**Product brief: rewireable mains cable plug, IEC C14 face**

**Who needs it and why**
- Installers who fit racks and UPS units cut cords to length on site.
- They need a straight cable plug that they can wire themselves. It goes into a C13 outlet or onto a C13 cord connector.

**Goals**
- Wired with one ordinary screwdriver, with nothing loose to lose at the terminals. It can be rewired.
- Pulled out by hand, without a tool and without disturbing its neighbours.
- If the cord is torn out, earth parts last.

**Mating face (fixed by IEC 60320)**
- Takes a connector nose of 23 x 15.8 x 18 mm.
- Recess 24 to 24.5 x 16 to 16.5 mm, 16.5 to 17 mm deep, with two 45-degree corners so that it mates one way only.
- Three blades of 4 x 2 mm. Line and neutral are 14 mm apart and project 12 mm. Earth is 4 mm off their line and projects 15 mm.

**Cord**
- Three-core flexible cord, 5.5 to 8 mm over the sheath, cores of 0.75 to 1.5 mm².

**Targets**
- 10 A at 250 V AC, continuous; pins at 70 °C at most.
- 50 N on any blade, pushed or pulled.
- 60 N pull on the cord, with no load on the terminals.
- 0.5 N·m on each terminal.
- Creepage: 3 mm between poles, 5 mm from live metal to anything that can be touched.
- At most 95 mm long with its cord protection, 32 mm wide and 22 mm high.
- At most 30 g, since only friction holds it in the outlet.
- Plastics that support live metal: flame class V-0.

**Environment**
- Dry indoor equipment rooms; IP20 when mated.

**Volume**
- 500,000 a year.

**Maker**
- A wiring-accessories firm with a toolroom, turning, presswork, wire forming, plastics and rubber moulding, plating, welding and assembly lines. Suppliers cover castings, springs, fasteners and cordage.

# The design

**What the brief loads, and where**

The mating face is fixed, so the freedom lies behind it. Four loads matter:
- 50 N along a blade, either way.
- 60 N along the cord, which must end in the housing.
- 0.5 N·m at each terminal.
- 10 A through every blade. I allow 3.5 A/mm² at the narrowest section.

Below, "back" is measured from the mouth.

**Choices that set the layout**

| Question | Options | Decision |
|---|---|---|
| Where the housing splits | Two halves through the shroud, or shroud and one shell in one piece with a cover | One piece. A split would run through a shroud wall only 1.8 mm thick near the mouth, and the connector nose could wedge it open. The price is a mould slide for the recess. |
| How a screw reaches an upright blade | Through the flat blade, or through a tail folded square | Folded. A screw through the flat blade points at the housing's side wall, where no screwdriver gets in. |
| Where earth terminates | Abreast of the others, or behind the cover screw | Behind. Abreast, earth lies 21.2 mm from the clamp and the others 23.0, so equal cores give earth 1.8 mm of slack. Behind, it lies about 17 mm away, counting a rise of 4 mm, and has about 6. |
| How the cord is held | Fixed zigzag posts, or a screwed bar | Bar. A fixed 4 mm gap that bites 1.5 mm into a 5.5 mm sheath would have to crush an 8 mm sheath to half. |
| What holds the cord guard | A half seat in each shell, or a closed eye in the body | Closed eye. A cord pulled sideways then doesn't lever the cover open. |

**Width from the terminals outward**

A wire washer 6.2 mm wide leaves 1.6 mm between the thread and its edge, enough for a 1.5 mm² core laid straight beside the screw. With line and neutral screws 8.85 mm off centre, the washers reach 11.95 mm each side. The housing is 24.2 mm wide inside, which leaves 0.15 mm a side, so the walls stop the washers turning. With 1.5 mm walls the grip is 27.2 mm wide. The shroud is 28 x 20 mm.

Hollow 1.5 mm shells, with metal only in the contacts and fasteners, serve the mass limit.

**Three blades from one strip thickness**

The standard asks for 2 mm blades, so 2 mm brass strip makes blade, fold and terminal in one piece, with no joint in the current path. The inside bend radius is 1.6 mm.
- Line and neutral are narrowest beside the terminal: 2.25 x 2 = 4.5 mm², so 10 / 4.5 = 2.2 A/mm².
- Earth is narrowest where its tail passes the cover screw: 1.95 x 2 = 3.9 mm², so 2.6 A/mm².

The 2 mm tail holds four M3 threads. At 0.5 N·m the screw pulls about 0.5 / (0.2 x 0.003) = 830 N. Over roughly 14 mm² of thread that is 60 MPa in shear, which half-hard C260 bears, as it yields in shear near 200 MPa.

The washer is captive on the screw's neck and rises with it. Its turned-down edges leave 0.5 mm² of room on each side when they touch the tail, so a 0.75 mm² core is still squeezed.

**Keeping the blades where they are**

Each root is 4.6 mm wide and is pressed into a 4.2 mm slot in the 3 mm contact wall. Against a pull, the shoulders and folds bear on that wall and its cheeks. Against a push, the press fit comes first. Behind it, 0.1 to 0.2 mm away, stand two stops in the cover and the tube round the cover screw. Body seats below, and cover keepers or the nut boss above, hold each blade with 0.1 mm of play.

**Keeping the poles apart**

Two fences rise from the body floor to 0.2 mm under the cover. The cover laps the contact wall by 1.1 mm, and a cheek beside each live blade screens that seam. A lip 3.4 mm high lengthens the path through the side seam.

**One screw to open it**

An M2.5 x 14 screw stands 27.3 mm back. It runs through an insulating tube into a steel nut, so reopening doesn't wear a plastic thread. The tube ends 0.15 mm short of its seat, so the rims close first. Two keys in the rim pass lengthwise force to the body.

**Gripping cord and plug**

The bar's tooth presses the sheath between two saddle ribs. Seated, it leaves 4.0 mm. Under the closed cover it can rise 3.1 mm, so an 8 mm sheath also gets a 1.5 mm bite. The guard's bore is 8.2 mm at the tip. Five grooves, 0.5 mm deep, cross each flat of the grip for the fingers.

**Pieces and how they are made**

| Piece | Material | Process, and what it asks |
|---|---|---|
| Body | PA6 V0 | Injection mould, one slide for recess and blade slots, a small one for the eye; 1° draft outside, 0.5° on ribs and in the recess; all ribs open toward the cover |
| Cover | PA6 V0 | Straight-pull mould; nut pocket cored from outside |
| Line, neutral blade | Brass C260, nickel plated | Progressive die; one blank, folded up or down; tip bevelled afterwards |
| Earth blade | Same | Its own progressive die |
| Clamp bar | PA6-GF30 V0 | Straight-pull mould |
| Cord guard | TPE | Mould split along the axis, with a tapered core pin |

At 500,000 a year, dies and moulds suit every made piece.

Bought: cover screw and nut, three M3 x 5.5 terminal screws with captive washers, and two 2.5 x 10 thread-forming clamp screws. Every screw head has both a cross and a slot.

**Order of assembly**

1. Press in the earth blade from behind, then line and neutral; gauge their projection.
2. Drive the terminal screws with their washers.
3. Lay in the clamp bar and drive its screws.
4. Push the guard's flange through the eye from outside.
5. Press the nut into the cover, fit the cover and drive its screw from the other side.
6. Test at high voltage.

**Check against the brief**

- Mating face: met at nominal sizes. With draft the recess runs from 24.10 x 16.15 mm at the floor to 24.40 x 16.45 at the mouth, before its 0.4 mm lead-in chamfer, and is 17 deep. That leaves 0.05 mm in hand on the mouth's height and nothing on the depth, so the mould must be cut to the low side of both. Blades project 12 and 15 mm.
- 10 A: 2.6 A/mm² at worst, within the 3.5 that I allow. Continuous duty and pin temperature: to be tested.
- 50 N on a blade: to be tested. If the press fit slipped and one cover stop took it all, the stop would bend at 50 x 1.45 / 0.85 = 85 MPa. That is too much to rely on in damp polyamide, so the roots must carry most of the push. Their grip after creep and damp is to be worked out before release; if it falls short of 50 N, the 1.2 mm stops must be thickened.
- Cord sizes: met. An 8 mm sheath passes the 8.2 mm bore, the clamp bites 1.5 mm at both limits, and the terminals take cores of 0.75 to 1.5 mm².
- 60 N on the cord: to be tested on 5.5 and 8 mm sheaths.
- 0.5 N·m: thread met by the working above; the pocket walls are to be tested.
- Creepage between poles: 5.0 mm on the recess floor, between earth and either live blade; an estimated 7.4 in the terminal bay. To touchable parts: an estimated 5.7. Both estimates are to be confirmed by measurement.
- Size: met, 83.5 x 28 x 20 mm.
- Mass: met, 23 g.
- V-0: body, cover and clamp bar are specified in V-0 grades. Not yet shown for the ribs and fences, which taper from 1 mm to about 0.7 at the tallest tips: the grades bought must carry the rating at that thickness.
- IP20 when mated: met; no opening admits a finger.
- One screwdriver, captive washers, hand release: met.
- Neighbours: met as far as the brief gives a size, 28 mm wide against 32, with a straight pull and no latch.
- Earth parts last: met by about 6 mm of slack if the cores are cut equal.
- Rewiring: terminals and closure have metal threads. The clamp screws turn in plastic, so repeated use is to be tested.

**Trade-offs, the first still open**

- One screw holds a long cover. A lift at its rear edge acts 40 mm from the front rim and the screw 8.4 mm, so the screw sees almost five times that lift. This stays open until the gap at the rear rim under a prying finger is calculated; if the lip can leave its rebate, the cover needs a hook there.
- The bent blade shapes use only about 40% of the strip.

design.py (build123d, millimetres) builds the pieces and their assembly, and ends with product, the parts list, where each made piece names the folder of its shop programs. Its other words: bodies: what moves as one, the first standing still; joins: how the copies of a body hold; joints: a tree, each at 0 in the pose drawn; after: joints that move first; holds_by: the pair that keeps a setting, or hand, or load; couples: gears, screws, belts and cables; order: each copy with the way it comes from, and how far; show: about six seconds of the product at work; comes_out: pulls right out; yearly: how many are made in a year; spec: the ratings, loads, sizes and flows of such a product; tools: tool points with their payload.

FILE: design.py
"""Rewireable IEC 60320 C14 cable plug, 10 A 250 V.

Body and cover are each built open side up, with the rim on z = 0 and the mouth at x = 0.
The plug lies on its cover, so the body and all that it carries are turned over.
"""
from math import radians, tan

from build123d import *


# Mouldings
WALL, INSIDE_R, ROOT_R = 1.5, 0.8, 0.4
DRAFT, RIB_DRAFT = 1, 0.5
PLAY, GAP, ENTRY = 0.1, 0.2, 0.3  # beside what locates, between what must not touch, chamfer that leads the cover in

# Mating face, IEC 60320 C14
RECESS_W, RECESS_H, RECESS_DEPTH = 24.25, 16.3, 17  # width and height at half depth
RECESS_KEY, RECESS_R, LEAD_IN = 4.9, 1, 0.4
BLADE_W, BLADE_T = 4, 2
POLE_PITCH, EARTH_OFFSET = 14, 4
POLE_REACH, EARTH_REACH = 12, 15  # earth makes first

# Shroud
SHROUD_W, SHROUD_L, SHROUD_FLAT, SHROUD_R, MOUTH_R = 28, 18.7, 15.4, 2.5, 0.3
SHROUD_H, CONTACT_WALL, LABEL_DEPTH = 20, 3, 0.3
RAMP_X, STEP_L, STEP_ANGLE = -18.4, 1.2, 22
LABEL_X, LABEL_L, LABEL_W = -9, 11, 14

# Grip
GRIP_W, GRIP_FLAT, ROUND_X, REAR_X, GRIP_R, REAR_R = 27.2, 18.3, -48, -59, 2, 1
HALF_H = 9  # each shell, from its flat to the rim
GROOVES, GROOVE_X, GROOVE_PITCH = 5, -40.6, 3.1
GROOVE_L, GROOVE_W, GROOVE_SLOPE, GROOVE_SIDE, GROOVE_R = 15.5, 1.8, 0.8, 0.25, 0.3
GROOVE_DEPTH = 0.5
LIP_T, LIP_H, KEY_X, KEY_L, FLARE = 0.7, 3.4, -44, 3, 20
EYE_X, EYE_RELIEF = -55.7, 0.4  # front of the eye that holds the guard, and the cover's room round the guard

# Bought screws: thread, length, pitch, head diameter, head height. Their heads add a slot to the standard's cross
COVER_SCREW = (2.5, 14, 0.45, 5, 2.1)
TERMINAL_SCREW = (3, 5.5, 0.5, 5.5, 2)  # SEMS, with a captive clamp washer
CLAMP_SCREW = (2.5, 10, 1.12, 4.4, 1.7)  # thread-forming for plastics, with a blunt tip
WASHER_L, WASHER_T, WASHER_FLAT, WASHER_DROP = 5.8, 0.8, 4.8, 0.4
WASHER_HOLE, NECK_D = 2.6, 2.4  # smaller than the thread, so that the washer stays on the screw's neck

# Closure
SCREW_X, COUNTERBORE_D, SLOT_ANGLE = -27.3, 5.6, 48
COUNTERBORE_DEPTH, SCREW_HOLE, SCREW_BOSS_D, SCREW_BOSS_H = 2.3, 2.9, 7.8, 3.4
TUBE_D, TUBE_OVAL, PRELOAD = 5, 1, 0.15  # the screw presses the rims together by PRELOAD before the tube seats
NUT_AF, NUT_H = 5, 2  # ISO 4032 M2.5
NUT_FIT, NUT_LEAD_IN, NUT_POCKET, NUT_BOSS_D = 0.25, 8, 4.2, 7.8

# Blades: x runs forward from the recess floor, y toward the fold; a neck is its front and rear x, the bay behind it its length and radius
TIP_CUT, TIP_ANGLE = 0.5, 20
ROOT_W, ROOT_RAMP, ROOT_BITE, SLOT_FIT = 4.6, 0.8, 0.2, 0.1  # the root is pressed into the contact wall
BEND_R, CORNER_R, LANE_STEP, RELIEF, RELIEF_DEPTH, SHOULDER = 1.6, 0.5, 0.1, 1.6, 0.6, 1.2
POLE_FOLD, POLE_NECK, POLE_BAY = 0.4, (-CONTACT_WALL - RELIEF, -7.6), (RELIEF, 1)
EARTH_FOLD, EARTH_NECK, EARTH_BAY = ROOT_W / 2, (-CONTACT_WALL, -7.7), (5.3, 2.6)  # round the screw tube
PAD = 6.2  # a tail's square end, and the width of the washer over it: a core of 1.5 mm2 lies straight beside the screw
POLE_OUT, EARTH_OUT = 1.85, 1.55  # from a blade's middle plane to its screw

# Terminal pockets. With three cores cut to one length, earth lies 6 slack behind the fences, and pulls free last
RIB_T, FENCE_Y, FENCE_END = 1, 5.2, -39.5
SEAT_PITCH, STOP_T, STOP_W, KEEPER_L = 4.8, 1.2, 4, 10

# Cord clamp, for a sheath of 5.5 to 8: it closes to 4 under the tooth, and opens to 7 under the cover
CLAMP_X, CLAMP_PITCH, CLAMP_BOSS_D, PILOT_D, PILOT_DEPTH = -50.5, 13.2, 5.2, 2.05, 8
SADDLE_PITCH, SADDLE_DEPTH, SADDLE_EDGE, SADDLE_R = 3, 3.2, 1.5, 5
BAR_W, BAR_T, BAR_HOLE, ARCH_W, ARCH_H, CROWN_T, TOOTH_H = 5.4, 2.5, 2.8, 8, 1.4, 3, 0.6

# Cord guard
GUARD_L, GUARD_TIP_D, GUARD_ROOT_D, COLLAR_D, COLLAR_L, CONE_L = 24.5, 9.7, 10.4, 13, 2.1, 2.6
GUARD_EDGE_R, GUARD_BLEND_R = 0.3, 2
GUARD_BORE, FLANGE_D, FLANGE_L, FLANGE_LAND = 8.2, 12.4, 2, 0.8

# Places that follow from these
LEAN, RIB_LEAN = tan(radians(DRAFT)), tan(radians(RIB_DRAFT))
FLOOR = WALL - HALF_H
AXIS_Z = HALF_H - SHROUD_H / 2
POLE_Z, EARTH_Z = AXIS_Z + EARTH_OFFSET / 2, AXIS_Z - EARTH_OFFSET / 2
WALL_X = -RECESS_DEPTH - CONTACT_WALL
POLE_PAD_X = POLE_NECK[1] - RELIEF - PAD / 2
EARTH_PAD_X = SCREW_X + RECESS_DEPTH - NUT_BOSS_D / 2 - GAP - WASHER_L / 2
LANE_IN = BLADE_T / 2 + BEND_R  # from a blade's middle plane to the end of its fold
POLE_PAD_Y = POLE_PITCH / 2 + POLE_OUT
POLE_SEAT, POLE_TOP = POLE_Z - POLE_FOLD - BEND_R - BLADE_T, POLE_Z + BLADE_W / 2 + SHOULDER
EARTH_SEAT = EARTH_Z + EARTH_FOLD + BEND_R
POLE_PADS = [(POLE_PAD_X - RECESS_DEPTH, side * POLE_PAD_Y, POLE_SEAT + BLADE_T) for side in (1, -1)]
EARTH_PAD = (EARTH_PAD_X - RECESS_DEPTH, -EARTH_OUT, EARTH_SEAT + BLADE_T)
CLAMP_BOSSES = [(CLAMP_X, side * CLAMP_PITCH / 2) for side in (1, -1)]
LINE, NEUTRAL = ((POLE_REACH, POLE_FOLD, POLE_NECK, (POLE_PAD_X, POLE_OUT), POLE_BAY, side) for side in (1, -1))
EARTH = (EARTH_REACH, EARTH_FOLD, EARTH_NECK, (EARTH_PAD_X, EARTH_OUT), EARTH_BAY, 1)


def leaning(x, lean):
    """The plane across the plug at x, which leans toward the mouth as it rises."""
    return Plane((x, 0, 0), z_dir=(1, 0, -lean))


def rounded(corners):
    """A flat face through corners (x, y, radius)."""
    with BuildSketch() as shape:
        with BuildLine():
            FilletPolyline([c[:2] for c in corners], radius=[c[2] for c in corners], close=True)
        make_face()
    return shape.sketch


def half_grip(inset, front):
    """A solid half of the grip from its rear to x = front, inset from the outside."""
    side, depth = GRIP_W / 2 - inset, HALF_H - inset
    flat = GRIP_FLAT / 2 - inset * tan(radians(45 / 2))
    knee = (flat + depth - side) / (1 - LEAN)
    with BuildPart() as half:
        with BuildSketch(Plane.YZ.offset(ROUND_X)):
            add(rounded([(0, 0, 0), (0, -depth, 0), (flat, -depth, 0), (side - knee * LEAN, -knee, GRIP_R - inset / 2), (side, 0, 0)]))
        revolve(axis=Axis((ROUND_X, 0, 0), (0, 0, 1)), revolution_arc=180)
        extrude(half.faces().filter_by(Plane.YZ), amount=front - ROUND_X)
        split(bisect_by=leaning(REAR_X + inset, -LEAN))
        rear = half.faces().filter_by(GeomType.PLANE).sort_by(Axis.X)[0]
        fillet(rear.edges().sort_by(Axis.Z)[:-1], INSIDE_R if inset else REAR_R)
    return half.part


def rim_plan(inset, rear, front):
    """The grip's outline at the rim, inset from the outside, between two values of x."""
    with BuildSketch() as plan:
        with Locations((ROUND_X / 2, 0)):
            SlotCenterToCenter(-ROUND_X, GRIP_W - 2 * inset)
        with Locations((front, 0)):
            Rectangle(front - rear, GRIP_W, align=(Align.MAX, Align.CENTER), mode=Mode.INTERSECT)
    return plan.sketch


def rim_band(height, play=0, draft=RIB_DRAFT):
    """The band along the rim's inside where the body's lip lies in the cover; a gap on each side keys them lengthwise."""
    inset = WALL - LIP_T - play
    with BuildPart() as band:
        extrude(rim_plan(inset, REAR_X + inset, -RECESS_DEPTH), amount=height, taper=draft)
        extrude(rim_plan(WALL + play, EYE_X, WALL_X), amount=height, taper=-RIB_DRAFT, mode=Mode.SUBTRACT)
        with BuildSketch():
            with Locations((KEY_X, 0)):
                Rectangle(KEY_L - 2 * play, GRIP_W)
        extrude(amount=height, taper=-draft, mode=Mode.SUBTRACT)
    return band.part


def grip_grooves():
    """What the finger grooves take out of a shell's flat."""
    with BuildPart() as groove:
        with BuildSketch(Plane.XY.offset(-HALF_H)):
            RectangleRounded(GROOVE_W, GROOVE_L, GROOVE_R)
        with BuildSketch(Plane.XY.offset(GROOVE_DEPTH - HALF_H)):
            with Locations(((GROOVE_SLOPE - GROOVE_SIDE) / 2, 0)):
                RectangleRounded(GROOVE_W - GROOVE_SLOPE - GROOVE_SIDE, GROOVE_L - 2 * GROOVE_SIDE, GROOVE_R / 2)
        loft(ruled=True)
    return [Pos(GROOVE_X) * place * groove.part for place in GridLocations(GROOVE_PITCH, 0, GROOVES, 1).local_locations]


def guard_seat(relief=0):
    """The hole through the rear wall that takes the guard's neck."""
    with BuildPart() as seat:
        with BuildSketch(Plane.YZ.offset(EYE_X + PLAY)):
            Circle(GUARD_ROOT_D / 2 + relief)
        extrude(amount=REAR_X - EYE_X - WALL, taper=-RIB_DRAFT)
    return seat.part


def body_outside():
    """The body before it is hollowed. Shroud and upper shell are one piece, without a seam."""
    top, side = HALF_H - SHROUD_H, SHROUD_W / 2
    knee = (SHROUD_FLAT / 2 - top - side) / (1 - LEAN)
    with BuildPart() as outside:
        with BuildSketch(Plane.YZ.offset(STEP_L - SHROUD_L)):
            add(rounded([(0, top, 0), (SHROUD_FLAT / 2, top, SHROUD_R), (side - knee * LEAN, -knee, SHROUD_R),
                         (side, 0, 0), (side - HALF_H * LEAN, HALF_H, SHROUD_R), (0, HALF_H, 0)]))
            mirror(about=Plane.YZ)
        extrude(amount=SHROUD_L - STEP_L)
        fillet(outside.faces().sort_by(Axis.X)[-1].edges(), MOUTH_R)
        # step down to the grip, and ramp down to its flat
        extrude(outside.faces().sort_by(Axis.X)[0], amount=2 * STEP_L, taper=STEP_ANGLE)
        split(bisect_by=leaning(-SHROUD_L, RIB_LEAN))
        split(bisect_by=Plane((RAMP_X, 0, -HALF_H), z_dir=(1, 0, 1)))
        add(half_grip(0, -RECESS_DEPTH))
        add(grip_grooves(), mode=Mode.SUBTRACT)
        # label panel
        with BuildSketch(Plane.XY.offset(top)):
            with Locations((LABEL_X, 0)):
                Rectangle(LABEL_L, LABEL_W)
        extrude(amount=LABEL_DEPTH, taper=45, mode=Mode.SUBTRACT)
        # counterbore for the cover screw
        with BuildSketch(Plane.XY.offset(-HALF_H)):
            with Locations((SCREW_X, 0)):
                Circle(COUNTERBORE_D / 2)
        extrude(amount=COUNTERBORE_DEPTH, taper=DRAFT, mode=Mode.SUBTRACT)
    return outside.part


def mating_room():
    """The IEC 60320 C14 recess with its two keying corners, and the slots that the blades' roots are pressed into."""
    grow = RECESS_DEPTH * RIB_LEAN
    with BuildPart() as room:
        with BuildSketch(Plane.YZ.offset(-RECESS_DEPTH)) as section:
            with Locations((0, AXIS_Z)):
                Rectangle(RECESS_W - grow, RECESS_H - grow)
            chamfer(section.vertices().group_by(Axis.Y)[0], RECESS_KEY)
            fillet(section.vertices(), RECESS_R)
        extrude(amount=RECESS_DEPTH, taper=-RIB_DRAFT)
        fillet(room.faces().sort_by(Axis.X)[0].edges(), ROOT_R)
        with BuildSketch(Plane.YZ.offset(-RECESS_DEPTH)):
            with Locations((POLE_PITCH / 2, POLE_Z), (-POLE_PITCH / 2, POLE_Z), (0, EARTH_Z)):
                Rectangle(BLADE_T - SLOT_FIT, ROOT_W - 2 * ROOT_BITE)
        extrude(amount=-CONTACT_WALL - PLAY)
    return room.part


def fences():
    """Plan of the walls between the poles. The line's fence steps in beside the earth terminal, so that each washer rises between two walls."""
    step_x, step_y = EARTH_PAD[0] + WASHER_L / 2, FENCE_Y - 2 * EARTH_OUT
    with BuildSketch() as plan:
        for end, y in ((FENCE_END, -FENCE_Y), (step_x - RIB_T, FENCE_Y)):
            with Locations((end, y)):
                Rectangle(WALL_X + RIB_T - end, RIB_T, align=(Align.MIN, Align.CENTER))
        with Locations(((step_x + FENCE_END) / 2, FENCE_Y + RIB_T / 2)):
            Rectangle(step_x - FENCE_END, FENCE_Y - step_y + RIB_T, align=(Align.CENTER, Align.MAX))
            Rectangle(step_x - FENCE_END - 2 * RIB_T, FENCE_Y - step_y, align=(Align.CENTER, Align.MAX), mode=Mode.SUBTRACT)
        fillet([v for v in plan.vertices() if FENCE_END + GAP < v.X < WALL_X and step_y < v.Y < FENCE_Y], ROOT_R)  # inside corners
    return plan.sketch


def make_body():
    outside, floor = body_outside(), Plane.XY.offset(FLOOR)
    behind_wall, before_eye = leaning(WALL_X, RIB_LEAN), leaning(EYE_X, -RIB_LEAN)
    under_cover = Rot(X=180) * half_grip(WALL + GAP, -RECESS_DEPTH)
    with BuildPart() as room:
        add(half_grip(WALL, -RECESS_DEPTH))
        split(bisect_by=behind_wall, keep=Keep.BOTTOM)
        split(bisect_by=before_eye)
    with BuildPart() as contact_wall:  # its upper half stands inside the cover
        add(under_cover)
        split(bisect_by=behind_wall)
    with BuildPart() as eye:  # closed round the guard, so that a pull to the side doesn't lift the cover
        add(under_cover)
        split(bisect_by=before_eye, keep=Keep.BOTTOM)
    with BuildPart() as body:
        add(outside)
        add(room, mode=Mode.SUBTRACT)
        # saddle: two concave ribs under the cord
        with BuildSketch(floor):
            with Locations((CLAMP_X, 0)), GridLocations(SADDLE_PITCH, 0, 2, 1):
                Rectangle(RIB_T, CLAMP_PITCH)
        extrude(amount=-SADDLE_EDGE - FLOOR, taper=RIB_DRAFT)
        with Locations((CLAMP_X, 0, SADDLE_R - SADDLE_DEPTH)):
            Cylinder(SADDLE_R, CLAMP_BOSS_D, rotation=(0, 90, 0), mode=Mode.SUBTRACT)
        # bosses for the clamp screws
        with BuildSketch(floor):
            with Locations(CLAMP_BOSSES):
                Circle(CLAMP_BOSS_D / 2)
        extrude(amount=-FLOOR, taper=RIB_DRAFT)
        with BuildSketch():
            with Locations(CLAMP_BOSSES):
                Circle(PILOT_D / 2)
        extrude(amount=-PILOT_DEPTH, taper=RIB_DRAFT, mode=Mode.SUBTRACT)
        # boss under the head of the cover screw
        with BuildSketch(floor):
            with Locations((SCREW_X, 0)):
                Circle(SCREW_BOSS_D / 2)
        extrude(amount=SCREW_BOSS_H - WALL, taper=DRAFT)
        with Locations((SCREW_X, 0)):
            Hole(SCREW_HOLE / 2)
        # ribs that brace the fences; the front two seat line and neutral, with room between them for the screw's tip
        with BuildSketch(floor):
            for x in (POLE_PADS[0][0] + SEAT_PITCH / 2, POLE_PADS[0][0] - SEAT_PITCH / 2, FENCE_END + RIB_T / 2):
                with Locations((x, POLE_PAD_Y), (x, -POLE_PAD_Y)):
                    Rectangle(RIB_T, 2 * (POLE_PAD_Y - FENCE_Y))
        extrude(amount=POLE_SEAT - PLAY - FLOOR, taper=RIB_DRAFT)
        # seats under both edges of the earth terminal, clear of the blade's way in
        with BuildSketch(floor):
            with Locations(EARTH_PAD[:2]), GridLocations(SEAT_PITCH, 0, 2, 1):
                Rectangle(RIB_T, 2 * (FENCE_Y - EARTH_OUT))
            with Locations((EARTH_PAD[0], -LANE_IN)):
                Rectangle(2 * PAD, LANE_IN + BLADE_T / 2 + PLAY, align=(Align.CENTER, Align.MIN), mode=Mode.SUBTRACT)
        extrude(amount=EARTH_SEAT - PLAY - FLOOR, taper=RIB_DRAFT)
        # fences up to the cover, and a cheek outside line and neutral that stops the fold and screens the front seam
        with BuildSketch(floor):
            add(fences())
            with Locations((WALL_X, 0)), GridLocations(0, POLE_PITCH + BLADE_T + STOP_T, 1, 2):
                Rectangle(2 * RELIEF, STOP_T)
        extrude(amount=-2 * FLOOR, taper=RIB_DRAFT)
        add(outside + under_cover, mode=Mode.INTERSECT)
        add([contact_wall.part, eye.part])
        # lip that locates the cover and lengthens the creepage path
        add(rim_band(LIP_H))
        add([mating_room(), guard_seat()], mode=Mode.SUBTRACT)
        chamfer(body.faces().sort_by(Axis.X)[-1].inner_wires()[0].edges(), LEAD_IN)
    return body.part


def cover_outside():
    """The cover before it is hollowed: the underside of the grip, grooved like its top"""
    with BuildPart() as outside:
        add(half_grip(0, -RECESS_DEPTH))
        split(bisect_by=leaning(-SHROUD_L - GAP, RIB_LEAN), keep=Keep.BOTTOM)
        add(grip_grooves(), mode=Mode.SUBTRACT)
        # hexagon pocket that leads the nut in, and grips its flats at the bottom
        with BuildSketch(Plane.XY.offset(-HALF_H)):
            with Locations((SCREW_X, 0)):
                RegularPolygon(NUT_AF / 2 + GAP, 6, major_radius=False)
        extrude(amount=NUT_POCKET - NUT_H, taper=NUT_LEAD_IN, mode=Mode.SUBTRACT)
        with BuildSketch(Plane.XY.offset(NUT_POCKET - HALF_H)):
            with Locations((SCREW_X, 0)):
                RegularPolygon((NUT_AF - NUT_FIT) / 2, 6, major_radius=False)
        extrude(amount=-NUT_H, mode=Mode.SUBTRACT)
    return outside.part


def make_cover():
    outside, floor, boss_top = cover_outside(), Plane.XY.offset(FLOOR), Plane.XY.offset(-EARTH_PAD[2])
    neck_front, neck_rear = (x - RECESS_DEPTH for x in POLE_NECK)
    with BuildPart() as cover:
        add(outside)
        add(half_grip(WALL, 0), mode=Mode.SUBTRACT)
        # stops behind the line and neutral blades, up to their axis
        with BuildSketch(floor):
            with Locations((neck_rear - PLAY, 0)), GridLocations(0, POLE_PITCH + BLADE_T, 1, 2):
                Rectangle(STOP_T, STOP_W, align=(Align.MAX, Align.CENTER))
        extrude(amount=-POLE_Z - FLOOR, taper=RIB_DRAFT)
        chamfer(cover.edges().filter_by_position(Axis.Z, -POLE_Z - PLAY, -POLE_Z + PLAY).filter_by(Axis.Y), ENTRY)
        # keepers that hold those blades down on their seats, and brace the stops
        with BuildSketch(floor):
            with Locations((neck_front - GAP, 0)), GridLocations(0, POLE_PITCH, 1, 2):
                Rectangle(KEEPER_L, STOP_T, align=(Align.MAX, Align.CENTER))
        extrude(amount=-POLE_TOP - FLOOR, taper=RIB_DRAFT)
        # nut boss, which holds the earth blade down
        with BuildSketch(floor):
            with Locations((SCREW_X, 0)):
                Circle(NUT_BOSS_D / 2)
        extrude(amount=-EARTH_PAD[2] - FLOOR, taper=DRAFT)
        fillet([e for e in cover.edges().filter_by(GeomType.CIRCLE).filter_by(floor) if abs(2 * e.radius - NUT_BOSS_D) < 0.01], ROOT_R)
        add(outside, mode=Mode.INTERSECT)
        # tube that insulates the screw and backs the earth blade
        with BuildSketch(boss_top):
            with Locations((SCREW_X, -TUBE_OVAL / 2)):
                SlotCenterToCenter(TUBE_OVAL, TUBE_D, rotation=90)
        extrude(amount=EARTH_PAD[2] + HALF_H - SCREW_BOSS_H - PRELOAD, taper=RIB_DRAFT)
        tip = cover.faces().sort_by(Axis.Z)[-1]
        chamfer(tip.edges(), ENTRY)
        with BuildSketch(Plane.XY.offset(tip.center().Z)):
            with Locations((SCREW_X, 0)):
                Circle(SCREW_HOLE / 2)
        extrude(amount=-2 * HALF_H, taper=RIB_DRAFT, mode=Mode.SUBTRACT)
        add(guard_seat(EYE_RELIEF), mode=Mode.SUBTRACT)
        # rebate for the body's lip, flared at its mouth
        add([rim_band(-LIP_H - GAP, PLAY), rim_band(-2 * ENTRY, ENTRY, FLARE)], mode=Mode.SUBTRACT)
    return cover.part


def blade_outline(reach, fold, neck):
    """Corners (x, y, radius) of a blade, from the front of its neck round the tip to the rear of its neck."""
    half, root = BLADE_W / 2, ROOT_W / 2
    edge = [(reach, half - TIP_CUT, 0), (reach - TIP_CUT / tan(radians(TIP_ANGLE)), half, CORNER_R), (0, half, CORNER_R), (-ROOT_RAMP, root, CORNER_R)]
    if fold < root:  # the tail steps aside: a relief on the fold's side, a shoulder on the other
        front = [(neck[0], fold - RELIEF_DEPTH, CORNER_R), (-CONTACT_WALL, fold - RELIEF_DEPTH, CORNER_R), (-CONTACT_WALL, root, CORNER_R)]
        rear = [(-CONTACT_WALL, -root, 0), (-CONTACT_WALL, -half - SHOULDER, CORNER_R), (neck[1], -half - SHOULDER, CORNER_R)]
    else:  # the neck itself is the shoulder
        front, rear = [], [(neck[1], -root, CORNER_R)]
    return [(neck[0], fold, 0), *front, *edge[::-1], *((x, -y, r) for x, y, r in edge), *rear, (neck[1], fold, 0)]


def tail_outline(neck, pad, bay):
    """Corners (x, distance from the blade's middle plane, radius) of a folded tail, from the rear of the neck to its front."""
    near, far, end, lane = pad[1] - PAD / 2, pad[1] + PAD / 2, pad[0] - PAD / 2, LANE_IN + LANE_STEP
    return [(neck[1], LANE_IN, 0), (neck[1], lane, 0), (neck[1] - bay[0], lane, bay[1]), (neck[1] - bay[0], near, CORNER_R),
            (end, near, CORNER_R), (end, far, CORNER_R), (neck[0], far, CORNER_R), (neck[0], LANE_IN, 0)]

def blade(reach, fold, neck, pad, bay, side):
    """An IEC 60320 blade of 4 x 2 whose tail is folded square toward +z or -z and tapped M3, with four threads."""
    with BuildPart() as part:
        extrude(rounded(blade_outline(reach, fold, neck)), amount=BLADE_T / 2, both=True)
        for face in (1, -1):  # bevels that open the socket
            split(bisect_by=Plane((reach, 0, face * (BLADE_T / 2 - TIP_CUT)), z_dir=(-tan(radians(TIP_ANGLE)), 0, -face)))
        # fold
        with BuildSketch(Plane.YZ.offset(neck[1])):
            with Locations((fold, LANE_IN)):
                Circle(BEND_R + BLADE_T)
                Circle(BEND_R, mode=Mode.SUBTRACT)
                Rectangle(2 * LANE_IN, 2 * LANE_IN, align=(Align.MIN, Align.MAX), mode=Mode.INTERSECT)
        extrude(amount=neck[0] - neck[1])
        # terminal
        with BuildSketch(Plane.XZ.offset(-fold - BEND_R - BLADE_T)):
            add(rounded(tail_outline(neck, pad, bay)))
            with Locations(pad):
                Circle(TERMINAL_SCREW[0] / 2, mode=Mode.SUBTRACT)
        extrude(amount=BLADE_T, dir=(0, -1, 0))
        if side < 0:
            mirror(about=Plane.XY, mode=Mode.REPLACE)
    return part.part


def make_line_blade():
    return blade(*LINE)


def make_neutral_blade():
    return blade(*NEUTRAL)


def make_earth_blade():
    """Its long tail passes the cover screw, to a terminal behind it."""
    return blade(*EARTH)


def arch(rise):
    """The clamp bar's hollow, seen along the cord."""
    with BuildSketch(Plane.YZ) as segment:
        with BuildLine():
            ThreePointArc((-ARCH_W / 2, 0), (0, rise), (ARCH_W / 2, 0))
            Line((-ARCH_W / 2, 0), (ARCH_W / 2, 0))
        make_face()
    return segment.sketch


def clamp_bar_outside():
    """The bar before its arch is hollowed and its holes are cored."""
    with BuildPart() as outside:
        Box(BAR_W, CLAMP_PITCH + BAR_W, BAR_T, align=(Align.CENTER, Align.CENTER, Align.MIN))
        extrude(Pos(Z=BAR_T) * arch(ARCH_H + CROWN_T - BAR_T), amount=BAR_W / 2, both=True)
        with BuildSketch():
            SlotCenterToCenter(CLAMP_PITCH, BAR_W, rotation=90)
        extrude(amount=2 * BAR_T, taper=DRAFT, mode=Mode.INTERSECT)
    return outside.part


def make_clamp_bar():
    with BuildPart() as bar:
        add(clamp_bar_outside())
        extrude(arch(ARCH_H - TOOTH_H), amount=BAR_W / 2, both=True, mode=Mode.SUBTRACT)
        for side in (1, -1):  # deeper on each side of the tooth that dents the sheath
            extrude(Pos(side * RIB_T / 2) * arch(ARCH_H), amount=BAR_W / 2, dir=(side, 0, 0), mode=Mode.SUBTRACT)
        with GridLocations(0, CLAMP_PITCH, 1, 2):
            Hole(BAR_HOLE / 2)
    return bar.part


def make_cord_guard():
    """Along x, with the shoulder of its collar at x = 0; its tapered flange is pushed through the body's eye like a grommet."""
    groove = EYE_X - REAR_X + PLAY
    end = groove + FLANGE_L
    with BuildPart() as guard:
        with BuildSketch():
            add(rounded([(-GUARD_L, GUARD_BORE / 2, 0), (-GUARD_L, GUARD_TIP_D / 2, GUARD_EDGE_R),
                         (-COLLAR_L - CONE_L, GUARD_ROOT_D / 2, GUARD_BLEND_R), (-COLLAR_L, COLLAR_D / 2, GUARD_BLEND_R),
                         (0, COLLAR_D / 2, GUARD_EDGE_R), (0, GUARD_ROOT_D / 2, 0), (groove, GUARD_ROOT_D / 2, 0),
                         (groove, FLANGE_D / 2, GUARD_EDGE_R), (groove + FLANGE_LAND, FLANGE_D / 2, GUARD_EDGE_R), (end, GUARD_ROOT_D / 2, GUARD_EDGE_R),
                         (end, GUARD_BORE / 2 + (GUARD_L + end) * RIB_LEAN, 0)]))
        revolve(axis=Axis.X)
    return guard.part


def pan_screw(d, length, pitch, head_d, head_h):
    """A pan head with cross recess and slot."""
    lead_in = min(0.7 * pitch, d / 8)
    with BuildPart() as screw:
        with BuildSketch(Plane.XZ):
            add(rounded([(0, -length, 0), (d / 2 - lead_in, -length, 0), (d / 2, lead_in - length, 0), (d / 2, 0, 0),
                         (head_d / 2, 0, 0), (head_d / 2, head_h, 0.55 * head_h), (0, head_h, 0)]))
        revolve()
        with BuildSketch(Plane.XZ.offset(-d / 8), Plane.YZ.offset(-d / 8)):
            Polygon((-0.6 * d, head_h), (-d / 5, head_h / 4), (d / 5, head_h / 4), (0.6 * d, head_h), align=None)
        extrude(amount=d / 4, mode=Mode.SUBTRACT)
        with Locations((0, 0, head_h)):
            Box(head_d, d / 4, 0.7 * head_h, mode=Mode.SUBTRACT)
    return screw.part


def make_cover_screw():
    return pan_screw(*COVER_SCREW)


def make_terminal_screw():
    """Its thread is rolled after the washer is put on, and lifts the washer as the screw is undone."""
    with BuildPart() as screw:
        add(pan_screw(*TERMINAL_SCREW))
        with BuildSketch():
            Circle(TERMINAL_SCREW[0])
            Circle(NECK_D / 2, mode=Mode.SUBTRACT)
        extrude(amount=-WASHER_T - PLAY, mode=Mode.SUBTRACT)
    return screw.part


def make_terminal_washer():
    """Comes on the terminal screw. The pocket keeps it from turning, and its turned-down edges gather the strands toward the screw."""
    top = [(-PAD / 2, -WASHER_DROP), (-WASHER_FLAT / 2, 0), (WASHER_FLAT / 2, 0), (PAD / 2, -WASHER_DROP)]
    with BuildPart() as washer:
        with BuildSketch(Plane.YZ):
            Polygon(*((y, z - WASHER_T) for y, z in top), *top[::-1], align=None)
        extrude(amount=WASHER_L / 2, both=True)
        Hole(WASHER_HOLE / 2)
    return washer.part


def make_clamp_screw():
    return pan_screw(*CLAMP_SCREW)


def make_cover_nut():
    with BuildPart() as nut:
        with BuildSketch():
            RegularPolygon(NUT_AF / 2, 6, major_radius=False)
            Circle(COVER_SCREW[0] / 2, mode=Mode.SUBTRACT)
        extrude(amount=NUT_H)
    return nut.part


RIM = Location((0, 0, HALF_H))
TRAY = Location((0, 0, HALF_H), (180, 0, 0))
TERMINAL_PLACES = [TRAY * Pos(pad) * Pos(Z=WASHER_DROP + WASHER_T) for pad in (*POLE_PADS, EARTH_PAD)]
CLAMP_PLACES = [TRAY * Pos(x, y, BAR_T) for x, y in CLAMP_BOSSES]

if __name__ == "__main__":
    washer, terminal_screw, clamp_screw = make_terminal_washer(), make_terminal_screw(), make_clamp_screw()
    assembly = Compound(children=[
        TRAY * make_body(),  # Body-1
        RIM * make_cover(),  # Cover-1
        Location((SCREW_X, 0, 2 * HALF_H - COUNTERBORE_DEPTH), SLOT_ANGLE) * make_cover_screw(),  # Cover screw-1
        Location((SCREW_X, 0, NUT_POCKET - NUT_H)) * make_cover_nut(),  # Cover nut-1
        TRAY * Location((-RECESS_DEPTH, POLE_PITCH / 2, POLE_Z), (-90, 0, 0)) * make_line_blade(),  # Line blade-1
        TRAY * Location((-RECESS_DEPTH, -POLE_PITCH / 2, POLE_Z), (-90, 0, 0)) * make_neutral_blade(),  # Neutral blade-1
        TRAY * Location((-RECESS_DEPTH, 0, EARTH_Z), (90, 0, 0)) * make_earth_blade(),  # Earth blade-1
        *[place * washer for place in TERMINAL_PLACES],  # Terminal washer
        *[place * terminal_screw for place in TERMINAL_PLACES],  # Terminal screw
        TRAY * Pos(CLAMP_X) * make_clamp_bar(),  # Clamp bar-1
        *[place * clamp_screw for place in CLAMP_PLACES],  # Clamp screw
        RIM * Pos(REAR_X) * make_cord_guard(),  # Cord guard-1
    ])

UP, DOWN, BACK = [0, 0, 1], [0, 0, -1], [-1, 0, 0]
BLADES = ["Line blade-1", "Neutral blade-1", "Earth blade-1"]
WASHERS = {"line washer": "Terminal washer-1", "neutral washer": "Terminal washer-2", "earth washer": "Terminal washer-3"}
TERMINALS = {"line terminal": "Terminal screw-1", "neutral terminal": "Terminal screw-2", "earth terminal": "Terminal screw-3"}
CLAMPS = {"near clamp screw": "Clamp screw-1", "far clamp screw": "Clamp screw-2"}
OPENING, TERMINAL_OUT, CLAMP_OUT = 18, 5, 8  # travels until the shells, a terminal screw and a clamp screw are free
WIRE_GAP, CORD_GAP = 2, 4.5  # what a terminal and the clamp are opened by to lay wire and cord in
COVER_TURN = 360 * (OPENING / COVER_SCREW[2] + 2)
TERMINAL_DEG, CLAMP_DEG = 360 / TERMINAL_SCREW[2], 360 / CLAMP_SCREW[2]  # a mm
OPENED = {"cover screw": COVER_TURN, "open": OPENING}
SEMS = {"bought": "SEMS terminal screw M3 x 5.5 with captive wire-clamp washer", "material": "steel", "finish": "nickel"}


def brass_blade(folder, reach, fold, neck, pad, bay, side):
    """A blade's entry among the pieces: half-hard strip, tapped through its tail."""
    ends = [[pad[0], fold + BEND_R + depth, side * pad[1]] for depth in (0, BLADE_T)]
    thread = {"male": False, "d": TERMINAL_SCREW[0], "pitch": TERMINAL_SCREW[2], "from": ends[0], "to": ends[1]}
    return {"folder": folder, "material": "brass C260", "finish": "nickel", "threads": [thread]}


product = {
    "name": "Rewireable IEC 60320 C14 plug, 10 A 250 V",
    "yearly": 500000,
    "pieces": {
        "Body": {"folder": "body", "material": "PA6 V0", "finish": "black plastic"},
        "Cover": {"folder": "cover", "material": "PA6 V0", "finish": "black plastic"},
        "Line blade": brass_blade("line_blade", *LINE),
        "Neutral blade": brass_blade("neutral_blade", *NEUTRAL),
        "Earth blade": brass_blade("earth_blade", *EARTH),
        "Clamp bar": {"folder": "clamp_bar", "material": "PA6-GF30 V0", "finish": "white plastic"},
        "Cord guard": {"folder": "cord_guard", "material": "TPE", "finish": "black rubber"},
        "Cover screw": {"bought": "ISO7045 M2.5x14", "finish": "nickel"},
        "Cover nut": {"bought": "ISO4032 M2.5", "finish": "nickel"},
        "Terminal screw": {**SEMS, "grams": 0.5, "threads": [{"male": True, "d": TERMINAL_SCREW[0], "pitch": TERMINAL_SCREW[2],
                                                              "from": [0, 0, -WASHER_T - PLAY], "to": [0, 0, -TERMINAL_SCREW[1]]}]},
        "Terminal washer": {**SEMS, "grams": 0.2},
        "Clamp screw": {"bought": "thread-forming screw for plastics 2.5 x 10, pan head, blunt tip", "material": "steel", "finish": "zinc steel", "grams": 0.5,
                        "threads": [{"male": True, "d": CLAMP_SCREW[0], "pitch": -CLAMP_SCREW[2], "from": [0, 0, 0], "to": [0, 0, -CLAMP_SCREW[1]]}]},
    },
    "bodies": {
        "cover": ["Cover-1", "Cover nut-1"],
        "body": ["Body-1", *BLADES, "Cord guard-1"],
        "cover screw": ["Cover screw-1"],
        "clamp bar": ["Clamp bar-1"],
        **{name: [copy] for name, copy in (TERMINALS | WASHERS | CLAMPS).items()},
    },
    "joins": [*([name, "Body-1", "press"] for name in BLADES), ["Cover nut-1", "Cover-1", "press"]],
    # Nothing moves in use: these are the moves of wiring it. The installer turns it over and lifts the cover off the body
    "joints": [
        {"name": "cover screw", "type": "screw", "on": "cover", "moves": "cover screw", "at": [SCREW_X, 0, HALF_H], "axis": UP,
         "pitch": COVER_SCREW[2], "range": [0, COVER_TURN], "comes_out": True},  # free of its nut after six turns, then lifted out
        {"name": "open", "type": "slide", "on": "cover", "moves": "body", "at": [SCREW_X, 0, HALF_H], "axis": UP,
         "range": [0, OPENING], "comes_out": True, "holds_by": "hand", "after": {"cover screw": COVER_TURN}},
        *({"name": name, "type": "screw", "on": "body", "moves": name, "at": place.position, "axis": DOWN,
           "pitch": TERMINAL_SCREW[2], "range": [0, TERMINAL_OUT * TERMINAL_DEG], "comes_out": True, "after": OPENED}
          for name, place in zip(TERMINALS, TERMINAL_PLACES)),
        *({"name": name, "type": "slide", "on": "body", "moves": name, "at": place.position, "axis": DOWN,
           "range": [0, TERMINAL_OUT], "comes_out": True, "after": OPENED}
          for name, place in zip(WASHERS, TERMINAL_PLACES)),
        *({"name": name, "type": "screw", "on": "body", "moves": name, "at": place.position, "axis": DOWN,
           "pitch": CLAMP_SCREW[2], "range": [0, CLAMP_OUT * CLAMP_DEG], "comes_out": True, "after": OPENED}
          for name, place in zip(CLAMPS, CLAMP_PLACES)),
        {"name": "clamp bar", "type": "slide", "on": "body", "moves": "clamp bar", "at": [CLAMP_X, 0, HALF_H], "axis": DOWN,
         "range": [0, CLAMP_OUT], "after": OPENED | dict.fromkeys(CLAMPS, CLAMP_OUT * CLAMP_DEG)},
    ],
    "couples": [{"follows": washer, "drive": screw, "ratio": 1 / TERMINAL_DEG, "between": [WASHERS[washer], TERMINALS[screw]]}
                for washer, screw in zip(WASHERS, TERMINALS)],
    "order": [
        {"put": ["Body-1"]},
        {"put": BLADES[2:], "path": [[-EARTH_REACH - CONTACT_WALL - GAP, 0, 0], [0, 0, -20]]},
        {"put": BLADES[:2], "path": [[-POLE_REACH - CONTACT_WALL - GAP, 0, 0], [0, 0, -20]]},
        *({"put": list(unit), "from": DOWN, "travel": 15} for unit in zip(TERMINALS.values(), WASHERS.values())),
        {"put": ["Clamp bar-1"], "from": DOWN, "travel": 15},
        {"put": list(CLAMPS.values()), "from": DOWN, "travel": 20},
        {"put": ["Cord guard-1"], "from": BACK, "travel": 10},
        {"group": "cover", "steps": [{"put": ["Cover-1"]}, {"put": ["Cover nut-1"], "from": DOWN, "travel": 10}]},
        {"put": ["@cover"], "from": DOWN, "travel": 20},
        {"put": ["Cover screw-1"], "from": UP, "travel": 20},
    ],
    "show": [
        {"move": {"cover screw": COVER_TURN}, "seconds": 1.2},
        {"move": {"open": OPENING}, "seconds": 0.8},
        {"move": {**dict.fromkeys(TERMINALS, WIRE_GAP * TERMINAL_DEG), **dict.fromkeys(CLAMPS, CORD_GAP * CLAMP_DEG), "clamp bar": CORD_GAP}, "seconds": 1},
        {"move": dict.fromkeys([*TERMINALS, *CLAMPS, "clamp bar"], 0), "seconds": 1},
        {"move": {"open": 0}, "seconds": 0.8},
        {"move": {"cover screw": 0}, "seconds": 1.2},
    ],
    "spec": {
        "size": [GUARD_L - REAR_X, SHROUD_W, SHROUD_H], "grams": 23, "volts": 250,
        "ip": 20,  # when mated; unplugged, the blades can be touched but are dead
        "mates": [["Body-1", "C14"]],
        "swap": {"pull": BACK, "grip": "Body-1", "tools": False},  # no latch: the outlet's contacts hold it by friction
        "amps": dict.fromkeys(BLADES, 10),
        "loads": [*({"on": name, "newtons": 50, "way": BACK} for name in BLADES),  # mating
                  {"on": "Clamp bar-1", "newtons": 60, "way": BACK},  # a pull on the cord, which the saddle shares
                  *({"joint": name, "newton_metres": 0.5} for name in TERMINALS)],
    },
}
